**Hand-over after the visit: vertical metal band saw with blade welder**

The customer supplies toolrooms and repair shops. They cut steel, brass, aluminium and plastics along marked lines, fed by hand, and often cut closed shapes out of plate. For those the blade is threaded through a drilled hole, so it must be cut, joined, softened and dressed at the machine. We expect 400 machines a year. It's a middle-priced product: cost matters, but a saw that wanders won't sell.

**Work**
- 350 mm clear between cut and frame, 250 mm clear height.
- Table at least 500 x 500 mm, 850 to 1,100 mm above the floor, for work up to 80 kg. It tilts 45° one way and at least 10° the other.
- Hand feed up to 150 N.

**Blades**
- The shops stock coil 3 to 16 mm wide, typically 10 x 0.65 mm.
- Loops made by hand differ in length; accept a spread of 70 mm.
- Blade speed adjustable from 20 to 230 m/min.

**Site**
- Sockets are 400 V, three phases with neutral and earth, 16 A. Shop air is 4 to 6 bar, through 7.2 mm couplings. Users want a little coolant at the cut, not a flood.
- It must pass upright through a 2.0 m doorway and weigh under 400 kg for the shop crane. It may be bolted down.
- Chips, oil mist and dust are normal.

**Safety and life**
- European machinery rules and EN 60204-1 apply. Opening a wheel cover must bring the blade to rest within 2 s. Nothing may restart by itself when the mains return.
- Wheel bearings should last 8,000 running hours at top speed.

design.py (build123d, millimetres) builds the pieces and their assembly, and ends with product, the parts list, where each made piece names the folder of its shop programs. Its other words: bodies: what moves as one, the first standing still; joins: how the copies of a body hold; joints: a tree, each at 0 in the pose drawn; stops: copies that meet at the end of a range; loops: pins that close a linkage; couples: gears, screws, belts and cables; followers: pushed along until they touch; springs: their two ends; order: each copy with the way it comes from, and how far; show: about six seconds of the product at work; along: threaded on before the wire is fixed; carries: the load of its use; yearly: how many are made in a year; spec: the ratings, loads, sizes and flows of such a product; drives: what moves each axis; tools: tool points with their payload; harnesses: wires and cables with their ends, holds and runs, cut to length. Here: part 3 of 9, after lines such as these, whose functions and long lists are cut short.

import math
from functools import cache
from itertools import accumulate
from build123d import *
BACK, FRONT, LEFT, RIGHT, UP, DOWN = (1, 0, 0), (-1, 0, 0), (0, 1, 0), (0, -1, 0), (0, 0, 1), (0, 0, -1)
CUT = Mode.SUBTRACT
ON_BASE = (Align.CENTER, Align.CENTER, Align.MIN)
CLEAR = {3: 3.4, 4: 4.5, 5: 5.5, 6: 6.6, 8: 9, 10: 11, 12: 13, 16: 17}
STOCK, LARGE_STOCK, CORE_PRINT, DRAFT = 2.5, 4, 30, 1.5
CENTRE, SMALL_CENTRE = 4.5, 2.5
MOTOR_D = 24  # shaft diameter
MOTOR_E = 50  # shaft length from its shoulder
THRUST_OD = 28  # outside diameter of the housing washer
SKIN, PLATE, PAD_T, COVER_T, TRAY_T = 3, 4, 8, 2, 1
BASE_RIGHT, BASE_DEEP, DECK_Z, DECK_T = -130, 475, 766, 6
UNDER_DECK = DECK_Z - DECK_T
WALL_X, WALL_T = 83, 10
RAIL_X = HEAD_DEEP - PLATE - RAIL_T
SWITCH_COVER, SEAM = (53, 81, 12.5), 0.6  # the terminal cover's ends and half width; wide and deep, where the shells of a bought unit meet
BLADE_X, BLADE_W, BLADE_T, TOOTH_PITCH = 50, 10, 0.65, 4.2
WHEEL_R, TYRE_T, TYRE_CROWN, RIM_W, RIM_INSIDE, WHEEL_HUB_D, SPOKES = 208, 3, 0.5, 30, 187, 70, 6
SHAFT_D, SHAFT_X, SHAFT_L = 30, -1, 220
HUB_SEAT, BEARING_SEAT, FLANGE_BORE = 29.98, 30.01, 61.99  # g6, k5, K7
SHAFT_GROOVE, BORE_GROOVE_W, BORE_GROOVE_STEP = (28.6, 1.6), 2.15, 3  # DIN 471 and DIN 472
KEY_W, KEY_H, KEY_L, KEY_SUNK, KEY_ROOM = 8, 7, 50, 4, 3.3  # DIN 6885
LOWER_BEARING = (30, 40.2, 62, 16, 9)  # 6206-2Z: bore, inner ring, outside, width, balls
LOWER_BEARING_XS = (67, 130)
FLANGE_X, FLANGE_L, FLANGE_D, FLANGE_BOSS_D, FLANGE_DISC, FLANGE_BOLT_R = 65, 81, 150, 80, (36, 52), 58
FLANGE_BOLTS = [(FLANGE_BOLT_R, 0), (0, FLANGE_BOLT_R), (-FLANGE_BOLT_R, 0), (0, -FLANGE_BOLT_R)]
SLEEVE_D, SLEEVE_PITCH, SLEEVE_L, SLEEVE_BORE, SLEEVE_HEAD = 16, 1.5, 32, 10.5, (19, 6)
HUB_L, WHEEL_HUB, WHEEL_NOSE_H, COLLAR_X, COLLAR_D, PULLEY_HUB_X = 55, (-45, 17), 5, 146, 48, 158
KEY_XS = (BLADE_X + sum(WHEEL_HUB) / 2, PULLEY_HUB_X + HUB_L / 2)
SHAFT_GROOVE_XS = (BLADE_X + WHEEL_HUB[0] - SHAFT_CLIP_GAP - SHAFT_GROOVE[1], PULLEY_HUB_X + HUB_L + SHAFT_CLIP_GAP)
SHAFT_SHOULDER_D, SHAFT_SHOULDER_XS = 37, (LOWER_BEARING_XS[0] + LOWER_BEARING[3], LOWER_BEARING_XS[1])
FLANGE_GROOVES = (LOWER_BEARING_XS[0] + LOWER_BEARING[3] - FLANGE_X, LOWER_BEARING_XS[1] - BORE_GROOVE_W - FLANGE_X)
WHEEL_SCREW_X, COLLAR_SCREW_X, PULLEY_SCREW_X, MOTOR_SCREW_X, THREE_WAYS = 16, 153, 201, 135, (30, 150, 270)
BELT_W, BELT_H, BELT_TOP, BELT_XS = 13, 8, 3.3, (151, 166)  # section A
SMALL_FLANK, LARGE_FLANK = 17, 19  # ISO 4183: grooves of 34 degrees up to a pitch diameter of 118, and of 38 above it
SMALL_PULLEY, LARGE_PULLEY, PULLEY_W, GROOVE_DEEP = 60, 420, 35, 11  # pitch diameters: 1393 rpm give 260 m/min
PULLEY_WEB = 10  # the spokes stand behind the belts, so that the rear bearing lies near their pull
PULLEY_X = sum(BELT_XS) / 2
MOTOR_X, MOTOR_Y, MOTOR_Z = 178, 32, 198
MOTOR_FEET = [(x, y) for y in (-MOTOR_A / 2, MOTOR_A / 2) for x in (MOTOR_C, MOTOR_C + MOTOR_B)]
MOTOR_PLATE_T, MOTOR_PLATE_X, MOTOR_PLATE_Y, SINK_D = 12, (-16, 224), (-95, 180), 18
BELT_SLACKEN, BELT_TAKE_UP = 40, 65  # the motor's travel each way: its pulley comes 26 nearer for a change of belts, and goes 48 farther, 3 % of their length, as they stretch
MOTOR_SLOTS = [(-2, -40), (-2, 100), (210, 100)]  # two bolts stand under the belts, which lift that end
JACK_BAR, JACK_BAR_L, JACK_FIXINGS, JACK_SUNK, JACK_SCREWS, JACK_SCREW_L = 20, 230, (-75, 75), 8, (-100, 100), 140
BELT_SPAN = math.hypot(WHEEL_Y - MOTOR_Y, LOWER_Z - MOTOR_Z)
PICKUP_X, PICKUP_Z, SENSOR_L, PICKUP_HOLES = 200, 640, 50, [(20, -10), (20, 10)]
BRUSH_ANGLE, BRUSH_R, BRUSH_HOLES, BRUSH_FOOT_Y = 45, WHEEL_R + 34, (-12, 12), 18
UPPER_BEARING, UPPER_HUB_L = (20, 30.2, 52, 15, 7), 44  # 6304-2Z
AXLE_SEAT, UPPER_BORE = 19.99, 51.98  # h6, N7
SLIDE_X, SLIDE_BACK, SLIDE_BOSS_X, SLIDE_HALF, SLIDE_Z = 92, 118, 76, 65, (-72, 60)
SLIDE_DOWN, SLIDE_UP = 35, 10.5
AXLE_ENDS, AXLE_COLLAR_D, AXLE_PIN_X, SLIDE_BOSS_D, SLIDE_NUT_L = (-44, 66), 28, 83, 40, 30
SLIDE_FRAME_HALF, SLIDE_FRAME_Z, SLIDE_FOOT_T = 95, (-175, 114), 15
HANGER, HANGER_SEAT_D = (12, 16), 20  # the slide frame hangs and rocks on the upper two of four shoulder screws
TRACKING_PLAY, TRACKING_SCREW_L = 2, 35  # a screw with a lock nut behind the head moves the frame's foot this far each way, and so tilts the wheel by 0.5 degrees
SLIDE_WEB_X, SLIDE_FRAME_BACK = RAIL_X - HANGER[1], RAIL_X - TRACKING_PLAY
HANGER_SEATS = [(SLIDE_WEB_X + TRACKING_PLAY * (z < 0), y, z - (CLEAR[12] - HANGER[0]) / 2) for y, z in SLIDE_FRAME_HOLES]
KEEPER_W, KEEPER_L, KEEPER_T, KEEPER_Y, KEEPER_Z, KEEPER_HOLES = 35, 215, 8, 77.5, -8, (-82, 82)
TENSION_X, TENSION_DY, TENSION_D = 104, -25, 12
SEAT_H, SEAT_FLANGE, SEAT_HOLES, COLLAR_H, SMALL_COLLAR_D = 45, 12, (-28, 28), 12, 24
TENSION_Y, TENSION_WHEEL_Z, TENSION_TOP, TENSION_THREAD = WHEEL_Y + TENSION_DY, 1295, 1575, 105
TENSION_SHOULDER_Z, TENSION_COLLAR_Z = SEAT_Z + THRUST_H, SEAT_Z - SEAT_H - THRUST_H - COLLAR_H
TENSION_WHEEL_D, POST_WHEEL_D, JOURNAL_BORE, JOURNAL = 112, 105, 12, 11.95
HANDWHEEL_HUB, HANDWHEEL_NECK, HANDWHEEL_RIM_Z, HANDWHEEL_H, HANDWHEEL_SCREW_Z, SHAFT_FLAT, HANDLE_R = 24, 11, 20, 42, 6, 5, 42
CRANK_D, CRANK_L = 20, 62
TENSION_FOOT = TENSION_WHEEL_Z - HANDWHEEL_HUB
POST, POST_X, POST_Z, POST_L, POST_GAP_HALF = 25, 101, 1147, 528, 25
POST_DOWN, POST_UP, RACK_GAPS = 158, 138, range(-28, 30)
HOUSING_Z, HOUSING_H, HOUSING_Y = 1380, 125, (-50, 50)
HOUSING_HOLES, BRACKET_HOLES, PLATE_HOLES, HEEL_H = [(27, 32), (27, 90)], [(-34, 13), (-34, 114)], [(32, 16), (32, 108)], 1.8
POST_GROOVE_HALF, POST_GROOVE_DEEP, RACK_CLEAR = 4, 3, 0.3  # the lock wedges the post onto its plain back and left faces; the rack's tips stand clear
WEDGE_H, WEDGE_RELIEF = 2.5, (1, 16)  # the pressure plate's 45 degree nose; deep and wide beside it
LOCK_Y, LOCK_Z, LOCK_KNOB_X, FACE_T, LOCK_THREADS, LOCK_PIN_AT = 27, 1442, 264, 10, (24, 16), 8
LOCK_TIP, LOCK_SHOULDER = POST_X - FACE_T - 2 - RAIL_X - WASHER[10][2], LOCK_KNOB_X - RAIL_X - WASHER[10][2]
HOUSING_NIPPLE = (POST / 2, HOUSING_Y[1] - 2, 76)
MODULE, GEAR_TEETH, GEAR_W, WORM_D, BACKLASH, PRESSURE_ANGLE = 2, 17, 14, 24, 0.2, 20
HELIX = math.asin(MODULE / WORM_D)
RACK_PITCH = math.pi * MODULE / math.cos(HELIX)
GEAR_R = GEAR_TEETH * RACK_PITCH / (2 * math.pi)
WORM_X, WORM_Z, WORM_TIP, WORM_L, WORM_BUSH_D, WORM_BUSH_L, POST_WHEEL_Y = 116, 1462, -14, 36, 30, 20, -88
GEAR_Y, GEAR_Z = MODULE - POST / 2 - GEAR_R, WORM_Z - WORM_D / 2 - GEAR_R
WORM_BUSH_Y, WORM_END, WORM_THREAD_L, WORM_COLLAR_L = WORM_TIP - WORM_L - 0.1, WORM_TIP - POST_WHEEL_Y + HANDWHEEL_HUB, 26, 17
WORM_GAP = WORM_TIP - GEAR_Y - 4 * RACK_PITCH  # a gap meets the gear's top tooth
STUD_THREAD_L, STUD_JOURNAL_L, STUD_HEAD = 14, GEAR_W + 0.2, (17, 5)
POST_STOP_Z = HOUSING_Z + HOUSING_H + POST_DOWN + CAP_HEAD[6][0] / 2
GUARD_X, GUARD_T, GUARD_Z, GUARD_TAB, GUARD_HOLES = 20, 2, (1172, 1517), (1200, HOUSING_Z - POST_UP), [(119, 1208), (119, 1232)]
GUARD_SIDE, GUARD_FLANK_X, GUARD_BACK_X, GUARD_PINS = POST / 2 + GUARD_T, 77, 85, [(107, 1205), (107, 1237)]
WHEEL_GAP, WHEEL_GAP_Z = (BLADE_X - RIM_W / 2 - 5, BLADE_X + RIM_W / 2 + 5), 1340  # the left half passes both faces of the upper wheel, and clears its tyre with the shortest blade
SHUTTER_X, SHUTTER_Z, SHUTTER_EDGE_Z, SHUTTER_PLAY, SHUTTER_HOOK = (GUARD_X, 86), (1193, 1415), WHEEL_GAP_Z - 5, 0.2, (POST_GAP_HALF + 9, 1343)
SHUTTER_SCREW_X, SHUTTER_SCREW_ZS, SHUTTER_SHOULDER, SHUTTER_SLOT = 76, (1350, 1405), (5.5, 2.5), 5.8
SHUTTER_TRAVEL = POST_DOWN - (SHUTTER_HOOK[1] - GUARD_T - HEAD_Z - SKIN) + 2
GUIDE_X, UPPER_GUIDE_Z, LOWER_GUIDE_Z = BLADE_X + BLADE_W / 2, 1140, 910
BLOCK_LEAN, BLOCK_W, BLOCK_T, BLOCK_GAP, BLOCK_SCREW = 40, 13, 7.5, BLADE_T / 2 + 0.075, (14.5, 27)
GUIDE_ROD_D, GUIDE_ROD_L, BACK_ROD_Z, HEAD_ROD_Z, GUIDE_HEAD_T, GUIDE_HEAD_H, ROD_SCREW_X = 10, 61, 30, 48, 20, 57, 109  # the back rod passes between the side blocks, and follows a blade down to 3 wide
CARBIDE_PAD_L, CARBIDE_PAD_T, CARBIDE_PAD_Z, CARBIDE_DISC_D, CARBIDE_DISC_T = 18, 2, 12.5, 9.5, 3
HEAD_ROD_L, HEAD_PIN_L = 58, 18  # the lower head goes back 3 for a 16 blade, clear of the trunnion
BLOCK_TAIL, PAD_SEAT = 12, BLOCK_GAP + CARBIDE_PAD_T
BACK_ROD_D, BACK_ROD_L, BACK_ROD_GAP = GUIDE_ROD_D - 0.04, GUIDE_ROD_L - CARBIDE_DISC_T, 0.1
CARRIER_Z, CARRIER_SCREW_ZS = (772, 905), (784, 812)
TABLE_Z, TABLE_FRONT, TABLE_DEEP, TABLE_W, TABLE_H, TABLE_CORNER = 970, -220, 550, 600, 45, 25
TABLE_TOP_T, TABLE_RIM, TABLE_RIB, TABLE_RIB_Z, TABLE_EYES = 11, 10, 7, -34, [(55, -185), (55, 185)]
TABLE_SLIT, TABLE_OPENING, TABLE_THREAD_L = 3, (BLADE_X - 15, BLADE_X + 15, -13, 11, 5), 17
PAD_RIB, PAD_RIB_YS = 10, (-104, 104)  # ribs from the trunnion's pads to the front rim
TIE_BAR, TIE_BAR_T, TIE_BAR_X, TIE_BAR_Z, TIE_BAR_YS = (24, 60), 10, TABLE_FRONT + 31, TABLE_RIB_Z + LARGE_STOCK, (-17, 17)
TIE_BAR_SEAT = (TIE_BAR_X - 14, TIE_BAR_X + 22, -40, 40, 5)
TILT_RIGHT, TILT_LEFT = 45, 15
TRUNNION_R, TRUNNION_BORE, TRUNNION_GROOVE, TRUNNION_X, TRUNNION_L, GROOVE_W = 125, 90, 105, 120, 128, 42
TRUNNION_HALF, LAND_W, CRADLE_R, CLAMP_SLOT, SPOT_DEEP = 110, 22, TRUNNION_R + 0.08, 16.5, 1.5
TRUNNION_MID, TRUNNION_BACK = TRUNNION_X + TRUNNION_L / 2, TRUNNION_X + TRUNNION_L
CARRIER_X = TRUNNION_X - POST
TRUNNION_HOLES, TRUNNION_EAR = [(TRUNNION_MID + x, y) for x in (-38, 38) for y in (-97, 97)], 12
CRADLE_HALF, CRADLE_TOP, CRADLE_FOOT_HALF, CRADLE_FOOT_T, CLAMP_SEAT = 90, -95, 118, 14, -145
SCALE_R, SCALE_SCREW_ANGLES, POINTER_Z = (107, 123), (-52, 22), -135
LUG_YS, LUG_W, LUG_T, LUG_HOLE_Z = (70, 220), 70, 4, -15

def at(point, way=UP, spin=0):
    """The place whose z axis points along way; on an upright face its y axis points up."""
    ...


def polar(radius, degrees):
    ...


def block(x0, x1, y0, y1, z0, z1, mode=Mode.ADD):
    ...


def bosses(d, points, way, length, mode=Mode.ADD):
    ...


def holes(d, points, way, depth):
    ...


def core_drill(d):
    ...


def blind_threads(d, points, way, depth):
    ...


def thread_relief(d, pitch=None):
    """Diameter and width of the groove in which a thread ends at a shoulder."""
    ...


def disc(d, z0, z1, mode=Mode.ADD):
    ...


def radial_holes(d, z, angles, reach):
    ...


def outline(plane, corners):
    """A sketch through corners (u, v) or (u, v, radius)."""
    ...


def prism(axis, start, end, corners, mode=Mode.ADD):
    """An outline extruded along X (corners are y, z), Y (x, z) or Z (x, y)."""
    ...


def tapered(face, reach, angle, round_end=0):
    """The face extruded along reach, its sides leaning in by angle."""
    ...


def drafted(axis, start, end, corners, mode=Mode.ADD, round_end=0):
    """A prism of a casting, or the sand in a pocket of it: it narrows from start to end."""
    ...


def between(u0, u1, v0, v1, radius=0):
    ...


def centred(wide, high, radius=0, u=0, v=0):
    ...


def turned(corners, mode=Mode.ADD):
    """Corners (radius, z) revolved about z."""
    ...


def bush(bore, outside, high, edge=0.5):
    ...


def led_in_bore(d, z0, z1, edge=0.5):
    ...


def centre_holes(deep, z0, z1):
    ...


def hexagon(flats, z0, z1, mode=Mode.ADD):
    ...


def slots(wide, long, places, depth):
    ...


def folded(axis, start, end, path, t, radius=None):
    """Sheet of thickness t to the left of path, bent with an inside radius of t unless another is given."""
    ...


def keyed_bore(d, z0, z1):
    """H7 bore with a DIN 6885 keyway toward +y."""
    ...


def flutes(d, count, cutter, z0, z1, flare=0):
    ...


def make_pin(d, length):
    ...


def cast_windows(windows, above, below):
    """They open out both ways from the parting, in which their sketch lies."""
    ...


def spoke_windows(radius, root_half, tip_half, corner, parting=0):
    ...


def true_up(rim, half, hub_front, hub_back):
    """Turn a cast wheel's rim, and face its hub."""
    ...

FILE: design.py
# Drive
def belt_half_width(depth, flank=LARGE_FLANK):
    return BELT_W / 2 - depth * math.tan(math.radians(flank))


def belt_grooves(pitch_d, flank):
    top, deep, root = pitch_d / 2 + BELT_TOP, GROOVE_DEEP, belt_half_width(GROOVE_DEEP, flank)
    for x in BELT_XS:
        z = x - PULLEY_X
        turned([(top, z - BELT_W / 2), (top, z + BELT_W / 2), (top - deep, z + root), (top - deep, z - root)], CUT)


def driven_pulley_casting():
    inside, rim, half, web, hub = LARGE_PULLEY / 2 - 16, LARGE_PULLEY / 2 + BELT_TOP + LARGE_STOCK, PULLEY_W / 2 + LARGE_STOCK, 6, 32
    front, cored = PULLEY_HUB_X - PULLEY_X - LARGE_STOCK, SHAFT_D / 2 - LARGE_STOCK
    back, near, far = front + HUB_L + 2 * LARGE_STOCK, PULLEY_WEB - web, PULLEY_WEB + web
    with BuildPart() as casting:
        turned([(cored, front), (hub, front, 2), (hub + 1, near, 4), (inside, near, 4), (inside + 2.5, -half), (rim - 0.7, -half), (rim, PULLEY_WEB),
                (rim - 0.5, half), (inside + 1, half), (inside, far, 4), (hub + 1, far, 4), (hub, back, 2), (cored, back)])
        spoke_windows(inside - 6, 19, 10, 10, PULLEY_WEB)
    return casting.part


def make_driven_pulley():
    front = PULLEY_HUB_X - PULLEY_X
    with BuildPart() as pulley:
        add(driven_pulley_casting())
        true_up(LARGE_PULLEY / 2 + BELT_TOP, PULLEY_W / 2, front, front + HUB_L)
        belt_grooves(LARGE_PULLEY, LARGE_FLANK)
        keyed_bore(SHAFT_D, front, front + HUB_L)
        radial_holes(12, PULLEY_SCREW_X - PULLEY_X, (0, 90), 35)
    return pulley.part


def make_motor_pulley():
    front, half, hub, rim = MOTOR_X - MOTOR_E - PULLEY_X, PULLEY_W / 2, 25, SMALL_PULLEY / 2 + BELT_TOP
    with BuildPart() as pulley:
        turned([(0, front), (hub - 1, front), (hub, front + 1), (hub, -half), (rim - 0.5, -half), (rim, 0.5 - half), (rim, half - 0.5), (rim - 0.5, half), (0, half)])
        belt_grooves(SMALL_PULLEY, SMALL_FLANK)
        keyed_bore(MOTOR_D, front, half)
        radial_holes(8, MOTOR_SCREW_X - PULLEY_X, (0, 90), 26)
    return pulley.part


@cache
def make_v_belt():
    small, large = SMALL_PULLEY / 2, LARGE_PULLEY / 2
    slope = math.asin((small - large) / BELT_SPAN)
    out = (math.sin(slope), math.cos(slope))
    a, b = (small * out[0], small * out[1]), (BELT_SPAN + large * out[0], large * out[1])
    with BuildPart() as belt:  # it keeps one section all round, though it bulges into the small pulley's steeper groove
        with BuildLine() as pitch_line:
            Line(a, b)
            ThreePointArc(b, (BELT_SPAN + large, 0), (b[0], -b[1]))
            Line((b[0], -b[1]), (a[0], -a[1]))
            ThreePointArc((a[0], -a[1]), (-small, 0), a)
        with BuildSketch(Plane((*a, 0), x_dir=(*out, 0), z_dir=(out[1], -out[0], 0))):
            Polygon((BELT_TOP, -BELT_W / 2), (BELT_TOP, BELT_W / 2), (BELT_TOP - BELT_H, belt_half_width(BELT_H)), (BELT_TOP - BELT_H, -belt_half_width(BELT_H)), align=None)
        sweep(path=pitch_line.wire())
    return belt.part


def make_lower_shaft():
    with BuildPart() as shaft:
        disc(HUB_SEAT, 0, SHAFT_L)
        chamfer(shaft.edges().filter_by(GeomType.CIRCLE), 1)
        centre_holes(CENTRE, 0, SHAFT_L)
        bosses(BEARING_SEAT, [(0, 0, x - SHAFT_X) for x in LOWER_BEARING_XS], UP, LOWER_BEARING[3])  # shaft seats 6206
        disc(SHAFT_SHOULDER_D, *[x - SHAFT_X for x in SHAFT_SHOULDER_XS])  # each bearing is pressed on from its own end, up to this shoulder
        for x in SHAFT_GROOVE_XS:
            turned(between(SHAFT_GROOVE[0] / 2, SHAFT_D, x - SHAFT_X, x - SHAFT_X + SHAFT_GROOVE[1]), CUT)  # DIN 471
        slots(KEY_W, KEY_L, [at((0, SHAFT_D / 2 - KEY_SUNK, x - SHAFT_X), LEFT, 90) for x in KEY_XS], KEY_H)
    return shaft.part


def make_bearing_flange():
    (front, back), boss, rim = FLANGE_DISC, FLANGE_BOSS_D / 2, FLANGE_D / 2
    with BuildPart() as flange:
        turned([(0, 0), (boss - 1, 0), (boss, 1), (boss, front, 2), (rim - 1, front), (rim, front + 1), (rim, back - 1), (rim - 1, back), (boss, back, 2), (boss, FLANGE_L - 1), (boss - 1, FLANGE_L), (0, FLANGE_L)])
        led_in_bore(FLANGE_BORE, 0, FLANGE_L, 1)  # housing seats 6206
        holes(LOWER_BEARING[2] + BORE_GROOVE_STEP, [(0, 0, z) for z in FLANGE_GROOVES], UP, BORE_GROOVE_W)  # DIN 472
        holes(SLEEVE_D, [(x, y, front) for x, y in FLANGE_BOLTS], UP, back - front)
    return flange.part


@cache
def make_adjusting_sleeve():
    (flats, high), (neck, relief), radius = SLEEVE_HEAD, thread_relief(SLEEVE_D, SLEEVE_PITCH), SLEEVE_D / 2
    under = SLEEVE_L - high
    with BuildPart() as sleeve:
        turned([(0, 0), (radius - 1, 0), (radius, 1), (radius, under - relief), (neck / 2, under - relief), (neck / 2, under), (0, under)])
        hexagon(flats, under, SLEEVE_L)
        Hole(SLEEVE_BORE / 2)
    return sleeve.part


def make_shaft_collar():
    long = PULLEY_HUB_X - COLLAR_X
    with BuildPart() as collar:
        turned([(0, 0), (19.5, 0), (19.5, 1), (COLLAR_D / 2, 2), (COLLAR_D / 2, long - 0.5), (COLLAR_D / 2 - 0.5, long), (0, long)])
        led_in_bore(SHAFT_D, 0, long)
        radial_holes(6, COLLAR_SCREW_X - COLLAR_X, THREE_WAYS, 25)
    return collar.part


def make_motor_plate():
    with BuildPart() as plate:
        prism("Z", 0, MOTOR_PLATE_T, between(*MOTOR_PLATE_X, *MOTOR_PLATE_Y, 4))
        with Locations(*[at((x, y, 0), DOWN) for x, y in MOTOR_FEET]):  # IEC 90L base
            CounterSinkHole(CLEAR[8] / 2, SINK_D / 2, counter_sink_angle=90)
        slots(CLEAR[8], BELT_SLACKEN + BELT_TAKE_UP + CLEAR[8], [at((x, y + (BELT_TAKE_UP - BELT_SLACKEN) / 2, 0), UP, 90) for x, y in MOTOR_SLOTS], MOTOR_PLATE_T)
    return plate.part


def make_jack_bar():
    half = JACK_BAR / 2
    with BuildPart() as bar:
        block(-JACK_BAR_L / 2, JACK_BAR_L / 2, -half, half, 0, JACK_BAR)
        with Locations(*[(x, 0, JACK_BAR) for x in JACK_FIXINGS]):
            CounterBoreHole(CLEAR[8] / 2, 7, JACK_SUNK)
        holes(8, [(x, -half, half) for x in JACK_SCREWS], LEFT, JACK_BAR)
    return bar.part


def make_pickup_bracket():
    drop = PICKUP_Z - UNDER_DECK
    with BuildPart() as bracket:
        folded("Y", -20, 20, [(32, 0), (0, 0), (0, drop - 16)], SKIN)
        holes(CLEAR[5], [(x, y, 0) for x, y in PICKUP_HOLES], DOWN, SKIN)
        holes(12.5, [(0, 0, drop)], BACK, SKIN)  # sensor bracket M12
    return bracket.part


def make_brush_bracket():
    with BuildPart() as bracket:
        folded("X", -22, 22, [(0, 50), (0, 0), (28, 0)], COVER_T)
        slots(CLEAR[6], 11, [at((x, BRUSH_FOOT_Y, 0), UP, 90) for x in BRUSH_HOLES], COVER_T)  # the brush is set onto the tyre as it wears
        holes(CLEAR[5], [(x, 0, WALL_X - BLADE_X) for x in BRUSH_HOLES], LEFT, COVER_T)
    return bracket.part


def make_wheel_brush():
    with BuildPart() as brush:
        block(-22, 22, -12, 0, -RIM_W / 2, RIM_W / 2)
        bosses(5, [(x, -12, z) for x in range(-16, 17, 8) for z in (-10, 0, 10)], RIGHT, BRUSH_R - WHEEL_R)
        holes(2 * WHEEL_R, [(0, -BRUSH_R, -RIM_W / 2)], UP, RIM_W)  # the bristles lie on the tyre
        holes(5, [(x, 0, 0) for x in BRUSH_HOLES], RIGHT, 10)
    return brush.part


# Tensioner
def slide_frame_casting():
    (bottom, top), half, wall = SLIDE_FRAME_Z, SLIDE_FRAME_HALF, 60
    back, front, pads, web = SLIDE_FRAME_BACK + STOCK, SLIDE_X - KEEPER_T, SLIDE_X - STOCK, SLIDE_WEB_X - SPOT_DEEP
    low, high = KEEPER_Z - KEEPER_L / 2, KEEPER_Z + KEEPER_L / 2
    with BuildPart() as casting:
        drafted("X", back, front, between(-half, half, bottom - LARGE_STOCK, top, 8))
        prism("Y", -half, half, [(front, bottom + SLIDE_FOOT_T - 1), (SLIDE_BACK, bottom + SLIDE_FOOT_T, 4), (SLIDE_BACK, low - 14, 4), (pads, low - 1), (pads, top), (front, top)], CUT)
        drafted("X", front, web, between(-wall, wall, bottom + SLIDE_FOOT_T + 5, top - 9, 8), CUT, 3)
        drafted("X", web, back, between(-46, 46, SLIDE_Z[0] - SLIDE_DOWN, SLIDE_Z[1] + SLIDE_UP, 12), CUT)
        for hand in (-1, 1):  # the ways are cored out between the keepers' screws
            drafted("X", front, web, centred(40, 120, 10, hand * (half + 1), KEEPER_Z), CUT, 3)
    return casting.part


def make_slide_frame():
    (bottom, top), half, way = SLIDE_FRAME_Z, SLIDE_FRAME_HALF, SLIDE_HALF + 0.05
    with BuildPart() as frame:
        add(slide_frame_casting())
        block(0, SLIDE_FRAME_BACK, -half, half, bottom, top, Mode.INTERSECT)
        block(0, SLIDE_X, -half, half, bottom + 2 * SLIDE_FOOT_T, top, CUT)
        prism("X", SLIDE_X, SLIDE_BACK, between(-way, way, SLIDE_Z[0] - SLIDE_DOWN, SLIDE_Z[1] + SLIDE_UP, 8), CUT)  # slideway; its ends stop the slide
        holes(HANGER_SEAT_D, HANGER_SEATS, FRONT, TRACKING_PLAY + 2 * SPOT_DEEP)
        holes(CLEAR[12], HANGER_SEATS, BACK, HANGER[1])
        blind_threads(8, [(SLIDE_X, y, KEEPER_Z + z) for y in (-KEEPER_Y, KEEPER_Y) for z in KEEPER_HOLES], BACK, 18)
        holes(THRUST_OD + 2, [(TENSION_X, TENSION_DY, bottom)], UP, SLIDE_FOOT_T + 7)
        holes(8, [(TENSION_X, TENSION_DY + y, bottom) for y in SEAT_HOLES], UP, SLIDE_FOOT_T)
    return frame.part


@cache
def make_keeper_strip():
    with BuildPart() as strip:
        block(-KEEPER_T, 0, -KEEPER_W / 2, KEEPER_W / 2, -KEEPER_L / 2, KEEPER_L / 2)
        holes(CLEAR[8], [(0, 0, z) for z in KEEPER_HOLES], FRONT, KEEPER_T)
    return strip.part


def make_tension_slide():
    bottom, top = SLIDE_Z
    with BuildPart() as slide:
        prism("X", SLIDE_X + 0.05, SLIDE_BACK - 0.05, between(-SLIDE_HALF, SLIDE_HALF, bottom, top, 8))
        bosses(SLIDE_BOSS_D, [(SLIDE_BOSS_X, 0, 0)], BACK, 20)
        holes(UPPER_BEARING[0], [(SLIDE_BOSS_X, 0, 0)], BACK, SLIDE_BACK - SLIDE_BOSS_X)
        holes(5, [(AXLE_PIN_X, 0, -SLIDE_BOSS_D / 2)], UP, SLIDE_BOSS_D)
        holes(TENSION_D, [(TENSION_X, TENSION_DY, bottom)], UP, SLIDE_NUT_L)
        holes(CLEAR[12], [(TENSION_X, TENSION_DY, top)], DOWN, top - bottom - SLIDE_NUT_L)  # the thread is oiled from above
    return slide.part


def make_upper_axle(stock=0):
    (tip, end), (neck, relief), half, seat, shoulder = AXLE_ENDS, thread_relief(16), UPPER_HUB_L / 2, AXLE_SEAT / 2, SLIDE_BOSS_X - BLADE_X
    with BuildPart() as axle:  # M16, shaft seats 6304, collar, tail
        turned([(0, tip), (6.5, tip), (8, tip + 1.5), (8, 1 - half - relief), (neck / 2, 1 - half - relief), (neck / 2, 1 - half), (seat - 0.5, 1 - half), (seat + stock, 1.5 + stock - half),
                (seat + stock, half), (AXLE_COLLAR_D / 2, half), (AXLE_COLLAR_D / 2, shoulder), (seat + stock, shoulder), (seat + stock, end - 1 - stock), (seat - 1, end), (0, end)])
        centre_holes(CENTRE, tip, end)
        holes(5, [(0, -seat, AXLE_PIN_X - BLADE_X)], LEFT, 2 * seat)
    return axle.part


def make_bearing_spacer():
    with BuildPart() as spacer:
        bush(UPPER_BEARING[0] + 0.5, AXLE_COLLAR_D, UPPER_HUB_L - 2 * UPPER_BEARING[3])
    return spacer.part


def screw_seat_casting():
    boss, under = THRUST_OD / 2 + 1 + STOCK, -SEAT_FLANGE - STOCK
    with BuildPart() as casting:
        drafted("Z", STOCK, under, centred(38, 77, 6))
        turned([(0, under), (boss + 1, under), (boss, -SEAT_H - STOCK, 2), (0, -SEAT_H - STOCK)])
    return casting.part


def make_screw_seat():
    boss = THRUST_OD / 2 + 1
    with BuildPart() as seat:
        add(screw_seat_casting())
        turned([(0, 0), (SEAT_H, 0), (SEAT_H, -SEAT_FLANGE), (boss, -SEAT_FLANGE, 2), (boss, 0.5 - SEAT_H), (boss - 0.5, -SEAT_H), (0, -SEAT_H)], Mode.INTERSECT)
        disc(TENSION_D, -SEAT_H, 0, CUT)
        holes(CLEAR[8], [(0, y, 0) for y in SEAT_HOLES], DOWN, SEAT_FLANGE)
    return seat.part


def tension_screw_blank(journal=JOURNAL / 2):
    long, radius, under, rim = TENSION_TOP - TENSION_FOOT, TENSION_D / 2, TENSION_SHOULDER_Z - TENSION_FOOT, SMALL_COLLAR_D / 2
    with BuildPart() as blank:  # the blade's tension passes to the upper thrust bearing through a solid shoulder
        turned([(0, 0), (radius - 0.5, 0), (journal, journal - radius + 0.5), (journal, under), (rim - 0.5, under), (rim, under + 0.5), (rim, under + COLLAR_H - 0.5), (rim - 0.5, under + COLLAR_H),
                (radius, under + COLLAR_H, 1), (radius, long - 1.5), (radius - 1.5, long), (0, long)])
        centre_holes(SMALL_CENTRE, 0, long)
    return blank.part


def make_tension_screw():
    radius = TENSION_D / 2
    with BuildPart() as screw:
        add(tension_screw_blank())
        block(-radius, radius, -radius, -SHAFT_FLAT, 0, HANDWHEEL_HUB, CUT)
        holes(3, [(-radius, 0, TENSION_COLLAR_Z + COLLAR_H / 2 - TENSION_FOOT)], BACK, TENSION_D)
    return screw.part


def make_thrust_collar():
    with BuildPart() as collar:  # under the seat: it only keeps the screw from rising
        bush(TENSION_D, SMALL_COLLAR_D, COLLAR_H)
        radial_holes(3, COLLAR_H / 2, (0, 180), 13)
    return collar.part

def handwheel_casting(d, crank):
    """Dished, with three spokes, and parted at the rim's back."""
    rim, hub, back, top = d / 2, 14, HANDWHEEL_RIM_Z, HANDWHEEL_H + STOCK
    with BuildPart() as casting:
        turned([(0, -STOCK), (hub + STOCK - 0.5, -STOCK), (hub + STOCK, HANDWHEEL_NECK + 2, 2), (rim - 8, back), (rim + STOCK, back), (rim + STOCK - 0.6, top),
                (rim - 8, top), (rim - 9, back + 7, 3), (hub, back + 0.5, 2), (hub - 1, HANDWHEEL_HUB), (0, HANDWHEEL_HUB)])
        with BuildSketch(Plane.XY.offset(back)) as windows:
            Circle(rim - 13)
            Circle(hub + 6, mode=CUT)
            with PolarLocations(rim / 2, 3, start_angle=90):
                Rectangle(rim, 18, mode=CUT)
            fillet(windows.vertices(), 5)
        cast_windows(windows.sketch, back / 2, back / 2)
        if crank:
            with Locations((0, HANDLE_R, back + 3)):
                Cone(8.7, 8, top - back - 3, align=ON_BASE)
    return casting.part


def handwheel(d, crank=False):
    """The set screw lies toward +y."""
    rim, hub, back = d / 2, 14, HANDWHEEL_RIM_Z
    add(handwheel_casting(d, crank))
    turned([(0, 0), (hub - 0.5, 0), (hub, 0.5), (hub, HANDWHEEL_NECK), (rim - 2, HANDWHEEL_NECK), (rim - 2, back - 1), (rim, back + 1), (rim, HANDWHEEL_H, 3), (0, HANDWHEEL_H)], Mode.INTERSECT)
    disc(JOURNAL_BORE, 0, HANDWHEEL_HUB, CUT)
    radial_holes(6, HANDWHEEL_SCREW_Z, [90], hub + 1)


def make_tension_handwheel():
    with BuildPart() as wheel:
        handwheel(TENSION_WHEEL_D)
    return wheel.part


# Guide post
def make_post_handwheel():
    with BuildPart() as wheel:
        handwheel(POST_WHEEL_D, crank=True)
        blind_threads(6, [(0, HANDLE_R, HANDWHEEL_H)], DOWN, 12)
    return wheel.part


def make_crank_handle():
    with BuildPart() as handle:
        turned([(0, -10), (3, -10), (3, 0), (7, 0), (CRANK_D / 2, CRANK_L, 3), (0, CRANK_L)])
        turned(between(5.5, 5.5 + SEAM, CRANK_L - 3, CRANK_L), CUT)  # the head of the spindle that the grip turns on
        block(-0.6, 0.6, -5.8, 5.8, CRANK_L - 1.5, CRANK_L, CUT)
    return handle.part


def tooth_gap(pitch_line, middle):
    """The gap of a rack or worm as (height, place along it); the metal lies below pitch_line."""
    flank = math.tan(math.radians(PRESSURE_ANGLE))
    half = (RACK_PITCH / 2 + BACKLASH) / 2
    return [(pitch_line + rise, middle + hand * (half + rise * flank)) for rise, hand in ((-1.25 * MODULE, -1), (1.2 * MODULE, -1), (1.2 * MODULE, 1), (-1.25 * MODULE, 1))]


def guide_rod_holes(x, zs):
    """Two cross holes through a 25 square bar whose front is at x, each with a clamp screw from the left."""
    holes(GUIDE_ROD_D, [(0, 0, z) for z in zs], BACK, POST)
    holes(6, [(ROD_SCREW_X - x, 0, z) for z in zs], LEFT, POST)


def make_guide_post():
    half = POST / 2
    slant = Plane((WORM_X - POST_X, 0, GEAR_Z - POST_Z), x_dir=RIGHT, z_dir=FRONT)
    with BuildPart() as post:
        block(0, POST, -half, half, 0, POST_L)
        gaps = [outline(slant, tooth_gap(half - MODULE, k * RACK_PITCH)).face() for k in RACK_GAPS]
        extrude(gaps, amount=POST, dir=(math.cos(HELIX), 0, math.sin(HELIX)), both=True, mode=CUT)
        root = POST_GROOVE_HALF - POST_GROOVE_DEEP
        prism("Z", 0, POST_L, [(0, -POST_GROOVE_HALF), (POST_GROOVE_DEEP, -root), (POST_GROOVE_DEEP, root), (0, POST_GROOVE_HALF)], CUT)  # for the pressure plate's nose
        guide_rod_holes(POST_X, [UPPER_GUIDE_Z - POST_Z + z for z in (BACK_ROD_Z, HEAD_ROD_Z)])
        holes(6, [(x - POST_X, -half, z - POST_Z) for x, z in GUARD_HOLES], LEFT, POST)
        holes(4, [(x - POST_X, -half, z - POST_Z) for x, z in GUARD_PINS], LEFT, POST)
        blind_threads(6, [(half, half, POST_STOP_Z - POST_Z)], RIGHT, 12)  # stop screw
    return post.part


def post_housing_casting():
    deep = RAIL_X - POST_X
    with BuildPart() as casting:
        drafted("X", deep + STOCK, -STOCK, between(*HOUSING_Y, -LARGE_STOCK, HOUSING_H + LARGE_STOCK, 3))
        drafted("X", -STOCK, deep - 6, between(HOUSING_Y[0] - 20, -4, 26, 104, 8), CUT, 3)  # room for gear and worm
    return casting.part


def make_post_housing():
    deep, way = RAIL_X - POST_X, POST / 2 + 0.05
    with BuildPart() as housing:
        add(post_housing_casting())
        block(-0.05, deep, *HOUSING_Y, 0, HOUSING_H, Mode.INTERSECT)
        block(-1, POST + 0.05, -POST / 2 - RACK_CLEAR, way, 0, HOUSING_H, CUT)
        block(-1, HEEL_H, 0, HOUSING_Y[1] - 5, 0, HOUSING_H, CUT)  # the pressure plate rocks on the heel that is left
        holes(CLEAR[10], [(0, LOCK_Y, LOCK_Z - HOUSING_Z)], BACK, deep)
        with Locations(*[at((0, y, z), FRONT) for y, z in HOUSING_HOLES]):
            CounterBoreHole(CLEAR[8] / 2, 7, 11)
        blind_threads(5, [(HEEL_H, y, z) for y, z in PLATE_HOLES], BACK, 11)
        blind_threads(6, [(-0.05, y, z) for y, z in BRACKET_HOLES], BACK, 17)
        holes(14, [HOUSING_NIPPLE], LEFT, 2 * SPOT_DEEP)
        holes(6, [HOUSING_NIPPLE], RIGHT, 8)
        holes(core_drill(6), [HOUSING_NIPPLE], RIGHT, HOUSING_NIPPLE[1])
    return housing.part


def make_pressure_plate():
    (sunk, wide), left = WEDGE_RELIEF, HOUSING_Y[1]
    with BuildPart() as plate:  # its nose bears on the left flank of the post's groove, so the post locks in the same corner at every height
        prism("Z", 6, HOUSING_H - 6, [(-FACE_T, 0), (WEDGE_H, 0), (WEDGE_H, POST_GROOVE_HALF - WEDGE_H), (-sunk, POST_GROOVE_HALF + sunk), (-sunk, wide), (0, wide), (0, left), (-FACE_T, left)])
        holes(10, [(0, LOCK_Y, LOCK_Z - HOUSING_Z)], FRONT, FACE_T)
        holes(6.2, [(0, y, z) for y, z in PLATE_HOLES], FRONT, FACE_T)
        holes(CLEAR[8], [(0, y, z) for y, z in HOUSING_HOLES], FRONT, FACE_T)  # a key reaches the housing's screws, to true the post to the tight blade
    return plate.part


def gear_bracket_casting():
    x, z, lug, near, far = WORM_X - POST_X, WORM_Z - HOUSING_Z, WORM_BUSH_D / 2 + 6, WORM_BUSH_Y - 1, WORM_BUSH_Y - WORM_BUSH_L
    with BuildPart() as casting:
        drafted("X", -1, x + lug, between(far, near, z - lug - 1, z + lug + 1))
        fillet(casting.edges().filter_by(Axis.Y).group_by(Axis.X)[-1], 12)
        drafted("X", -FACE_T - STOCK, STOCK, between(far - 1, -4, 0, HOUSING_H, 4))
        with Locations(at((STOCK, GEAR_Y, GEAR_Z - HOUSING_Z), BACK)):
            Cone(9.5 + STOCK, 9 + STOCK, x - GEAR_W / 2, align=ON_BASE)
    return casting.part


def make_gear_bracket():
    x, z, far = WORM_X - POST_X, WORM_Z - HOUSING_Z, WORM_BUSH_Y - WORM_BUSH_L
    with BuildPart() as bracket:
        add(gear_bracket_casting())
        split(bisect_by=Plane.YZ.offset(-FACE_T))
        block(-0.05, x, WORM_BUSH_Y - 0.5, 0, 0, HOUSING_H, CUT)
        bosses(18, [(-1, GEAR_Y, GEAR_Z - HOUSING_Z)], BACK, x - GEAR_W / 2 + 0.9)
        holes(WORM_BUSH_D, [(x, far - 2, z)], LEFT, WORM_BUSH_L + 2)
        holes(8, [(-FACE_T, GEAR_Y, GEAR_Z - HOUSING_Z)], BACK, FACE_T + x)
        holes(6, [(-FACE_T, WORM_BUSH_Y - (WORM_BUSH_L + 1) / 2, z)], BACK, FACE_T + x)
        holes(CLEAR[6], [(0, y, dz) for y, dz in BRACKET_HOLES], FRONT, FACE_T)
    return bracket.part


def post_gear_blank():
    with BuildPart() as blank:
        disc(2 * (GEAR_R + MODULE), -GEAR_W / 2, GEAR_W / 2)
        led_in_bore(JOURNAL_BORE, -GEAR_W / 2, GEAR_W / 2)
    return blank.part


def make_post_gear():
    pressure = math.atan(math.tan(math.radians(PRESSURE_ANGLE)) / math.cos(HELIX))
    base, root, tip = GEAR_R * math.cos(pressure), GEAR_R - 1.25 * MODULE, GEAR_R + MODULE
    twist = math.degrees(GEAR_W * math.tan(HELIX) / GEAR_R)

    def flank(radius, hand):
        roll = math.acos(min(base / radius, 1))
        half = (RACK_PITCH / 2 - BACKLASH) / (2 * GEAR_R) + math.tan(pressure) - pressure - math.tan(roll) + roll
        return polar(radius, hand * math.degrees(half))

    with BuildSketch() as tooth:
        with BuildLine():
            for hand in (-1, 1):
                Line(flank(root - 1, hand), flank(base, hand))
                ThreePointArc(flank(base, hand), flank(GEAR_R + 0.3, hand), flank(tip, hand))
            for radius in (root - 1, tip):
                ThreePointArc(flank(radius, -1), (radius, 0), flank(radius, 1))
        make_face()
    with BuildSketch(Plane.XY.offset(-GEAR_W / 2)) as section:
        Circle(root)
        with PolarLocations(0, GEAR_TEETH, start_angle=-twist / 2):
            add(tooth.sketch)
    with BuildPart() as gear:  # right-handed
        add(Solid.extrude_linear_with_rotation(section.sketch.face(), (0, 0, -GEAR_W / 2), (0, 0, GEAR_W), twist))
        led_in_bore(JOURNAL_BORE, -GEAR_W / 2, GEAR_W / 2)
    return gear.part


def make_gear_stud():
    (neck, relief), (flats, high), tip, long = thread_relief(8), STUD_HEAD, -STUD_THREAD_L, STUD_JOURNAL_L
    with BuildPart() as stud:
        turned([(0, tip), (3, tip), (4, tip + 1), (4, -relief), (neck / 2, -relief), (neck / 2, 0), (JOURNAL / 2 - 0.3, 0), (JOURNAL / 2, 0.3), (JOURNAL / 2, long), (0, long)])
        hexagon(flats, long, long + high)
    return stud.part


def worm_blank():
    tip, neck, threaded, journal, end = WORM_D / 2 + MODULE, WORM_D / 2 - 1.5 * MODULE, WORM_THREAD_L, JOURNAL / 2, WORM_END
    with BuildPart() as blank:
        turned([(0, 0), (tip, 0), (tip, threaded), (neck, threaded), (neck, WORM_L), (journal, WORM_L), (journal, end - 0.5), (journal - 0.5, end), (0, end)])
        centre_holes(SMALL_CENTRE, 0, end)
    return blank.part


def make_worm():
    with BuildPart() as turn:
        with BuildLine() as helix:
            Helix(RACK_PITCH, RACK_PITCH, WORM_D / 2)
        sweep(outline(Plane.XZ, tooth_gap(WORM_D / 2, 0)), helix.line, is_frenet=True)
    with BuildPart() as worm:  # one start, right-handed
        add(worm_blank())
        for k in range(1, 7):
            with Locations((0, 0, WORM_GAP + k * RACK_PITCH)):
                add(turn.part, mode=CUT)
        block(-6, 6, SHAFT_FLAT, 6, WORM_END - HANDWHEEL_HUB, WORM_END, CUT)
    return worm.part


def make_worm_bush():
    with BuildPart() as bearing:
        bush(JOURNAL_BORE, WORM_BUSH_D - 0.02, WORM_BUSH_L)
    return bearing.part


def make_worm_collar():
    with BuildPart() as collar:
        bush(JOURNAL_BORE, SMALL_COLLAR_D, WORM_COLLAR_L)
        radial_holes(5, 13, [90], 13)
    return collar.part


def make_lock_screw():
    (neck, relief), tip, end, last = thread_relief(10), LOCK_TIP, LOCK_SHOULDER, LOCK_SHOULDER + LOCK_THREADS[1]
    with BuildPart() as screw:  # its shoulder at z = 0 draws the pressure plate against the post
        turned([(0, tip), (4, tip), (5, tip + 1), (5, 0), (7.5, 0), (8, 0.5), (8, end - 0.5), (7.5, end), (neck / 2, end), (neck / 2, end + relief), (5, end + relief), (5, last - 1), (4, last), (0, last)])
        centre_holes(SMALL_CENTRE, tip, last)
        holes(3, [(0, -5, end + LOCK_PIN_AT)], LEFT, 10)  # the knob is pinned, so that it undoes the screw
    return screw.part


def make_lock_knob():
    with BuildPart() as knob:
        turned([(0, 0), (13, 0), (14, 14), (31, 16, 3), (31, 36, 5), (0, 36)])
        flutes(62, 10, 12, 12, 36)
        disc(10, 0, 18, CUT)
        radial_holes(3, LOCK_PIN_AT, (90, 270), 15)
    return knob.part


def guard_half(flank):
    """The right half of the guard; flank is the outline of its side as (x, z)."""
    rear, (low, high) = POST_X + POST + 1, GUARD_TAB
    folded("Z", *GUARD_Z, [(GUARD_X, -1), (GUARD_X, -GUARD_SIDE), (rear, -GUARD_SIDE)], GUARD_T)
    prism("Y", -GUARD_SIDE, 0, [(0, GUARD_Z[0]), (40, GUARD_Z[0]), (40, 1184), (50, 1184), (50, low), (rear, low), (rear, high), *flank, (0, GUARD_Z[1])], Mode.INTERSECT)
    holes(CLEAR[6], [(x, -GUARD_SIDE, z) for x, z in GUARD_HOLES], LEFT, GUARD_T)


def make_right_blade_guard():
    with BuildPart() as guard:
        guard_half([(GUARD_FLANK_X, GUARD_TAB[1]), (GUARD_FLANK_X, GUARD_Z[1])])
    return guard.part


def make_left_blade_guard():
    (front, back), top, relief_x, relief_z = WHEEL_GAP, GUARD_Z[1] - 12, GUARD_BACK_X - 3 * GUARD_T, GUARD_TAB[1] + 2 * GUARD_T
    with BuildPart() as guard:
        guard_half([(relief_x, GUARD_TAB[1]), (relief_x, top), (back, top), (back, WHEEL_GAP_Z, 3), (front, WHEEL_GAP_Z, 3), (front, GUARD_Z[1])])
        folded("Z", relief_z, top, [(relief_x, -GUARD_SIDE), (GUARD_BACK_X, -GUARD_SIDE), (GUARD_BACK_X, POST / 2)], GUARD_T)  # closes the guard behind the blade
        holes(4, [(x, -GUARD_SIDE, z) for x, z in GUARD_PINS], LEFT, GUARD_T)  # two pins hold it parallel to the post
        holes(4.2, [(SHUTTER_SCREW_X, -GUARD_SIDE, z) for z in SHUTTER_SCREW_ZS], LEFT, GUARD_T)
        mirror(about=Plane.XZ, mode=Mode.REPLACE)
    return guard.part


def make_guard_shutter():
    (front, rear), (low, top), inside = SHUTTER_X, SHUTTER_Z, GUARD_SIDE + SHUTTER_PLAY
    slot_low, slot_top = SHUTTER_SCREW_ZS[0] - SHUTTER_TRAVEL - SHUTTER_SHOULDER[0] / 2, SHUTTER_SCREW_ZS[1] + SHUTTER_SHOULDER[0] / 2
    with BuildPart() as shutter:  # as the post goes down, the hook lands on the head's floor and the shutter closes the wheel's gap
        prism("Y", inside, inside + GUARD_T, [(front, low, 3), (rear, low, 3), (rear, top, 3), (WHEEL_GAP[1], top, 3), (WHEEL_GAP[1], SHUTTER_EDGE_Z, 3), (front, SHUTTER_EDGE_Z)])
        folded("X", front, WHEEL_GAP[0], [SHUTTER_HOOK, (inside, SHUTTER_HOOK[1]), (inside, SHUTTER_EDGE_Z)], GUARD_T)
        slots(SHUTTER_SLOT, slot_top - slot_low, [at((SHUTTER_SCREW_X, inside, (slot_low + slot_top) / 2), LEFT, 90)], GUARD_T)
    return shutter.part


@cache
def make_shutter_screw():
    d, long = SHUTTER_SHOULDER
    with BuildPart() as screw:  # DIN 923, M4
        turned([(0, -6), (2, -6), (2, 0), (d / 2, 0), (d / 2, long), (4.25, long), (4.25, long + 2.4, 0.5), (0, long + 2.4)])
        block(-0.6, 0.6, -5, 5, long + 1.2, long + 2.4, CUT)
    return screw.part


# Blade guides
def side_block_outline(hand, wide, long, gap):
    """A strip through the block's screw, leaning away from the blade and cut off gap from its middle plane."""
    across, along = polar(1, -BLOCK_LEAN), polar(1, 90 - BLOCK_LEAN)
    corners = []
    for offset, reach in ((wide / 2, None), (wide / 2, long), (-wide / 2, long), (-wide / 2, None)):
        y, z = BLOCK_SCREW[0] + offset * across[0], BLOCK_SCREW[1] + offset * across[1]
        reach = (gap - y) / along[0] if reach is None else reach
        corners.append((hand * (y + reach * along[0]), z + reach * along[1]))
    return corners


@cache
def make_guide_head():
    ledge = 3
    with BuildPart() as head:
        prism("X", -ledge, GUIDE_HEAD_T, [(-9, 5, 3), (9, 5, 3), (22, 20, 3), (22, 44, 3), (10, GUIDE_HEAD_H, 3), (-10, GUIDE_HEAD_H, 3), (-22, 44, 3), (-22, 20, 3)])
        for hand in (-1, 1):
            prism("X", -ledge, 0, side_block_outline(hand, BLOCK_W + 0.4, 30, 0), CUT)
        block(-ledge, 1, -2, 2, 0, GUIDE_HEAD_H, CUT)
        holes(GUIDE_ROD_D, [(-ledge, 0, z) for z in (BACK_ROD_Z, HEAD_ROD_Z)], BACK, GUIDE_HEAD_T + ledge)
        holes(5, [(0, hand * BLOCK_SCREW[0], BLOCK_SCREW[1]) for hand in (-1, 1)], BACK, GUIDE_HEAD_T)
        holes(3, [(GUIDE_HEAD_T / 2, 0, GUIDE_HEAD_H)], DOWN, HEAD_PIN_L + 1)
    return head.part


@cache
def make_side_block(thick=BLOCK_T, seat=PAD_SEAT):
    (y, z), *corners = side_block_outline(1, BLOCK_W, BLOCK_TAIL, CARBIDE_PAD_T)
    with BuildPart() as side:
        prism("X", -thick / 2, thick / 2, [(y, z, 0.6), *[(*corner, 1) for corner in corners]])
        block(-thick, thick, 0, seat, 0, GUIDE_HEAD_H, CUT)
        slots(6, 10, [at((-thick / 2, *BLOCK_SCREW), BACK, 90 - BLOCK_LEAN)], thick)
    return side.part


@cache
def make_carbide_pad():
    with BuildPart() as pad:  # bevelled, so that the blade's weld runs in
        block(-BLOCK_T / 2, BLOCK_T / 2, 0, CARBIDE_PAD_T, -CARBIDE_PAD_L / 2, CARBIDE_PAD_L / 2)
        chamfer(pad.edges().filter_by(Axis.X).group_by(Axis.Y)[0], 0.5)
    return pad.part


def make_back_rod():
    return make_pin(BACK_ROD_D, BACK_ROD_L)


@cache
def make_head_rod():
    with BuildPart() as rod:
        add(make_pin(GUIDE_ROD_D - 0.02, HEAD_ROD_L))
        holes(3, [(0, -GUIDE_ROD_D / 2, GUIDE_HEAD_T / 2 - 2)], LEFT, GUIDE_ROD_D)
    return rod.part


def make_guide_carrier():
    bottom, top = CARRIER_Z
    with BuildPart() as carrier:
        block(0, POST, -POST / 2, POST / 2, 0, top - bottom)
        guide_rod_holes(CARRIER_X, [LOWER_GUIDE_Z - bottom - z for z in (BACK_ROD_Z, HEAD_ROD_Z)])
        holes(CLEAR[10], [(0, 0, z - bottom) for z in CARRIER_SCREW_ZS], BACK, POST)
    return carrier.part


# Table
def table_outline(inset, radius=0):
    front, back, half = TABLE_FRONT + inset, TABLE_FRONT + TABLE_DEEP - inset, TABLE_W / 2 - inset
    corner = TABLE_CORNER - 0.6 * inset
    right = [(front, corner - half), (front + corner, -half), (back - corner, -half), (back, corner - half)]
    return [(x, y, radius) for x, y in right + [(x, -y) for x, y in right[::-1]]]


def table_casting():
    under, pads = -TABLE_H - 8, [(TRUNNION_MID + 8, y) for _, y in TRUNNION_HOLES[:2]]
    with BuildSketch(Plane.XY.offset(under)) as cells:  # between the ribs
        add(outline(Plane.XY, table_outline(TABLE_RIM - 1)))
        for places, size in (([(-90, 0), (TRUNNION_BACK + 16, 0)], (TABLE_RIB, TABLE_W)), (TABLE_EYES, (TABLE_DEEP, TABLE_RIB)), (TABLE_EYES, (28, 32)),
                             (pads, (TRUNNION_L + 16, 24)), ([(TABLE_FRONT, y) for y in PAD_RIB_YS], (2 * (TRUNNION_MID - TABLE_FRONT), PAD_RIB)),
                             ([(TABLE_FRONT, y) for y in LUG_YS], (50, 20)), ([(TABLE_FRONT, 0)], (2 * (TIE_BAR_X - TABLE_FRONT) + TIE_BAR[0], TIE_BAR[1]))):
            with Locations(*places):
                Rectangle(*size, mode=CUT)
        fillet(cells.vertices(), 5.5)
    with BuildPart() as casting:
        drafted("Z", LARGE_STOCK, under, [(x - LARGE_STOCK * (x == TABLE_FRONT), y - math.copysign(LARGE_STOCK, y) * (x == TABLE_FRONT)) for x, y, _ in table_outline(0)])
        prism("X", TABLE_FRONT - LARGE_STOCK, 0, [(-TABLE_W, -TABLE_H), (-55, -TABLE_H), (-38, under), (38, under), (55, -TABLE_H), (TABLE_W, -TABLE_H), (0, -TABLE_W)], CUT)  # the rim is deeper at the slit
        block(0, TABLE_DEEP, -TABLE_W, TABLE_W, under, -TABLE_H, CUT)
        add([tapered(cell, Vector(0, 0, -under - TABLE_TOP_T), DRAFT, 3) for cell in cells.sketch.faces()], mode=CUT)
        drafted("Z", under, TABLE_RIB_Z, table_outline(TABLE_RIM + 6, 12), CUT, 8)
        for pad in pads:
            drafted("Z", TABLE_RIB_Z, -TABLE_H - LARGE_STOCK, centred(TRUNNION_L + 16, 24, 6, *pad))
    return casting.part


def make_table():
    with BuildPart() as table:
        add(table_casting())
        block(TABLE_FRONT, TABLE_DEEP, -TABLE_W, TABLE_W, -2 * TABLE_H, 0, Mode.INTERSECT)
        block(0, TABLE_DEEP, -TABLE_W, TABLE_W, -2 * TABLE_H, -TABLE_H, CUT)
        prism("Z", -TABLE_H, 0, between(*TABLE_OPENING), CUT)
        block(TABLE_FRONT, BLADE_X, -TABLE_SLIT / 2, TABLE_SLIT / 2, -2 * TABLE_H, 0, CUT)
        prism("Z", -2 * TABLE_H, TIE_BAR_Z, between(*TIE_BAR_SEAT), CUT)
        blind_threads(8, [(TIE_BAR_X, y, TIE_BAR_Z) for y in TIE_BAR_YS], UP, TABLE_THREAD_L)
        blind_threads(8, [(x, y, -TABLE_H) for x, y in TRUNNION_HOLES], UP, TABLE_THREAD_L)
        blind_threads(10, [(x, y, TABLE_RIB_Z) for x, y in TABLE_EYES], UP, TABLE_THREAD_L)  # for eye bolts
        blind_threads(6, [(TABLE_FRONT, y, LUG_HOLE_Z) for y in LUG_YS], BACK, TABLE_THREAD_L)
    return table.part


def make_tie_bar():
    with BuildPart() as bar:  # bolted across the slit behind the front rim, it keeps both halves flush, and comes off for a change of blade
        prism("Z", -TIE_BAR_T, 0, centred(*TIE_BAR, 3))
        holes(CLEAR[8], [(0, y, 0) for y in TIE_BAR_YS], DOWN, TIE_BAR_T)
    return bar.part


def below_pivot(radius, degrees, aside=0):
    """(y, z) at an angle from straight down, positive to the left, and aside of that line."""
    down, left = polar(1, degrees)
    return radius * left + aside * down, aside * left - radius * down


def about_pivot(corners, mode=Mode.ADD):
    """Corners (x, radius) revolved about the tilt axis."""
    revolve(outline(Plane.XY, corners), Axis.X, mode=mode)


def trunnion_core():
    """The inside, with the groove for the clamp bolt's head."""
    front, back, half = TRUNNION_X - CORE_PRINT, TRUNNION_BACK + CORE_PRINT, GROOVE_W / 2
    with BuildPart() as core:
        about_pivot([(front, 0), (front + 3, TRUNNION_BORE), (TRUNNION_MID - half - 4, TRUNNION_BORE, 3), (TRUNNION_MID - half - 2, TRUNNION_GROOVE, 3),
                     (TRUNNION_MID + half + 2, TRUNNION_GROOVE, 3), (TRUNNION_MID + half + 4, TRUNNION_BORE, 3), (back - 3, TRUNNION_BORE), (back, 0)])
        split(bisect_by=Plane.XY.offset(STOCK - TABLE_H), keep=Keep.BOTTOM)
    return core.part


def trunnion_casting():
    front, back, land, relief = TRUNNION_X + 1, TRUNNION_BACK + 2 * STOCK, TRUNNION_R + STOCK, TRUNNION_R - 2
    near, far = TRUNNION_X + LAND_W, TRUNNION_BACK - LAND_W
    with BuildPart() as casting:  # it bears on two lands
        about_pivot([(0, 0), (0, land), (near, land), (near + 3, relief, 3), (far - 3, relief, 3), (far, land), (back + 1, land), (back + 1, 0)])
        drafted("Z", STOCK - TABLE_H, -land - 1, between(front, back, -TRUNNION_HALF, TRUNNION_HALF), Mode.INTERSECT)
        add(trunnion_core(), mode=CUT)
    return casting.part


def make_trunnion():
    half, reach = CLAMP_SLOT / 2, 2 * TRUNNION_R
    with BuildPart() as trunnion:
        add(trunnion_casting())
        about_pivot(between(0, TRUNNION_BACK, 0, TRUNNION_R), Mode.INTERSECT)
        split(bisect_by=Plane.XY.offset(-TABLE_H), keep=Keep.BOTTOM)
        prism("X", TRUNNION_MID - half, TRUNNION_MID + half, [(0, 0), below_pivot(reach, -TILT_RIGHT), below_pivot(reach, TILT_LEFT)], CUT)
        slots(16, CLAMP_SLOT, [at((TRUNNION_MID, 0, 0), (0, *below_pivot(1, angle))) for angle in (-TILT_RIGHT, TILT_LEFT)], reach)  # the slot's ends stop the tilt
        for x, y in TRUNNION_HOLES:
            prism("Z", -TRUNNION_R, -TABLE_H - TRUNNION_EAR, centred(20, 40, 8, x, y + math.copysign(11, y)), CUT)
        holes(CLEAR[8], [(x, y, -TABLE_H) for x, y in TRUNNION_HOLES], DOWN, TRUNNION_EAR)
        blind_threads(4, [(TRUNNION_BACK, *below_pivot(sum(SCALE_R) / 2, angle)) for angle in SCALE_SCREW_ANGLES], FRONT, 8.5)
    return trunnion.part


def cradle_core():
    """The room for the clamp nut, open behind for the spanner."""
    inside, floor, roof = CRADLE_HALF - 12, DECK_Z - TABLE_Z - STOCK, CLAMP_SEAT - SPOT_DEEP
    with BuildPart() as core:
        drafted("Z", floor, roof, between(TRUNNION_X + 17, TRUNNION_BACK + CORE_PRINT, -inside, inside, 10))
        fillet(core.edges().group_by(Axis.Z)[-1], 4)
    return core.part
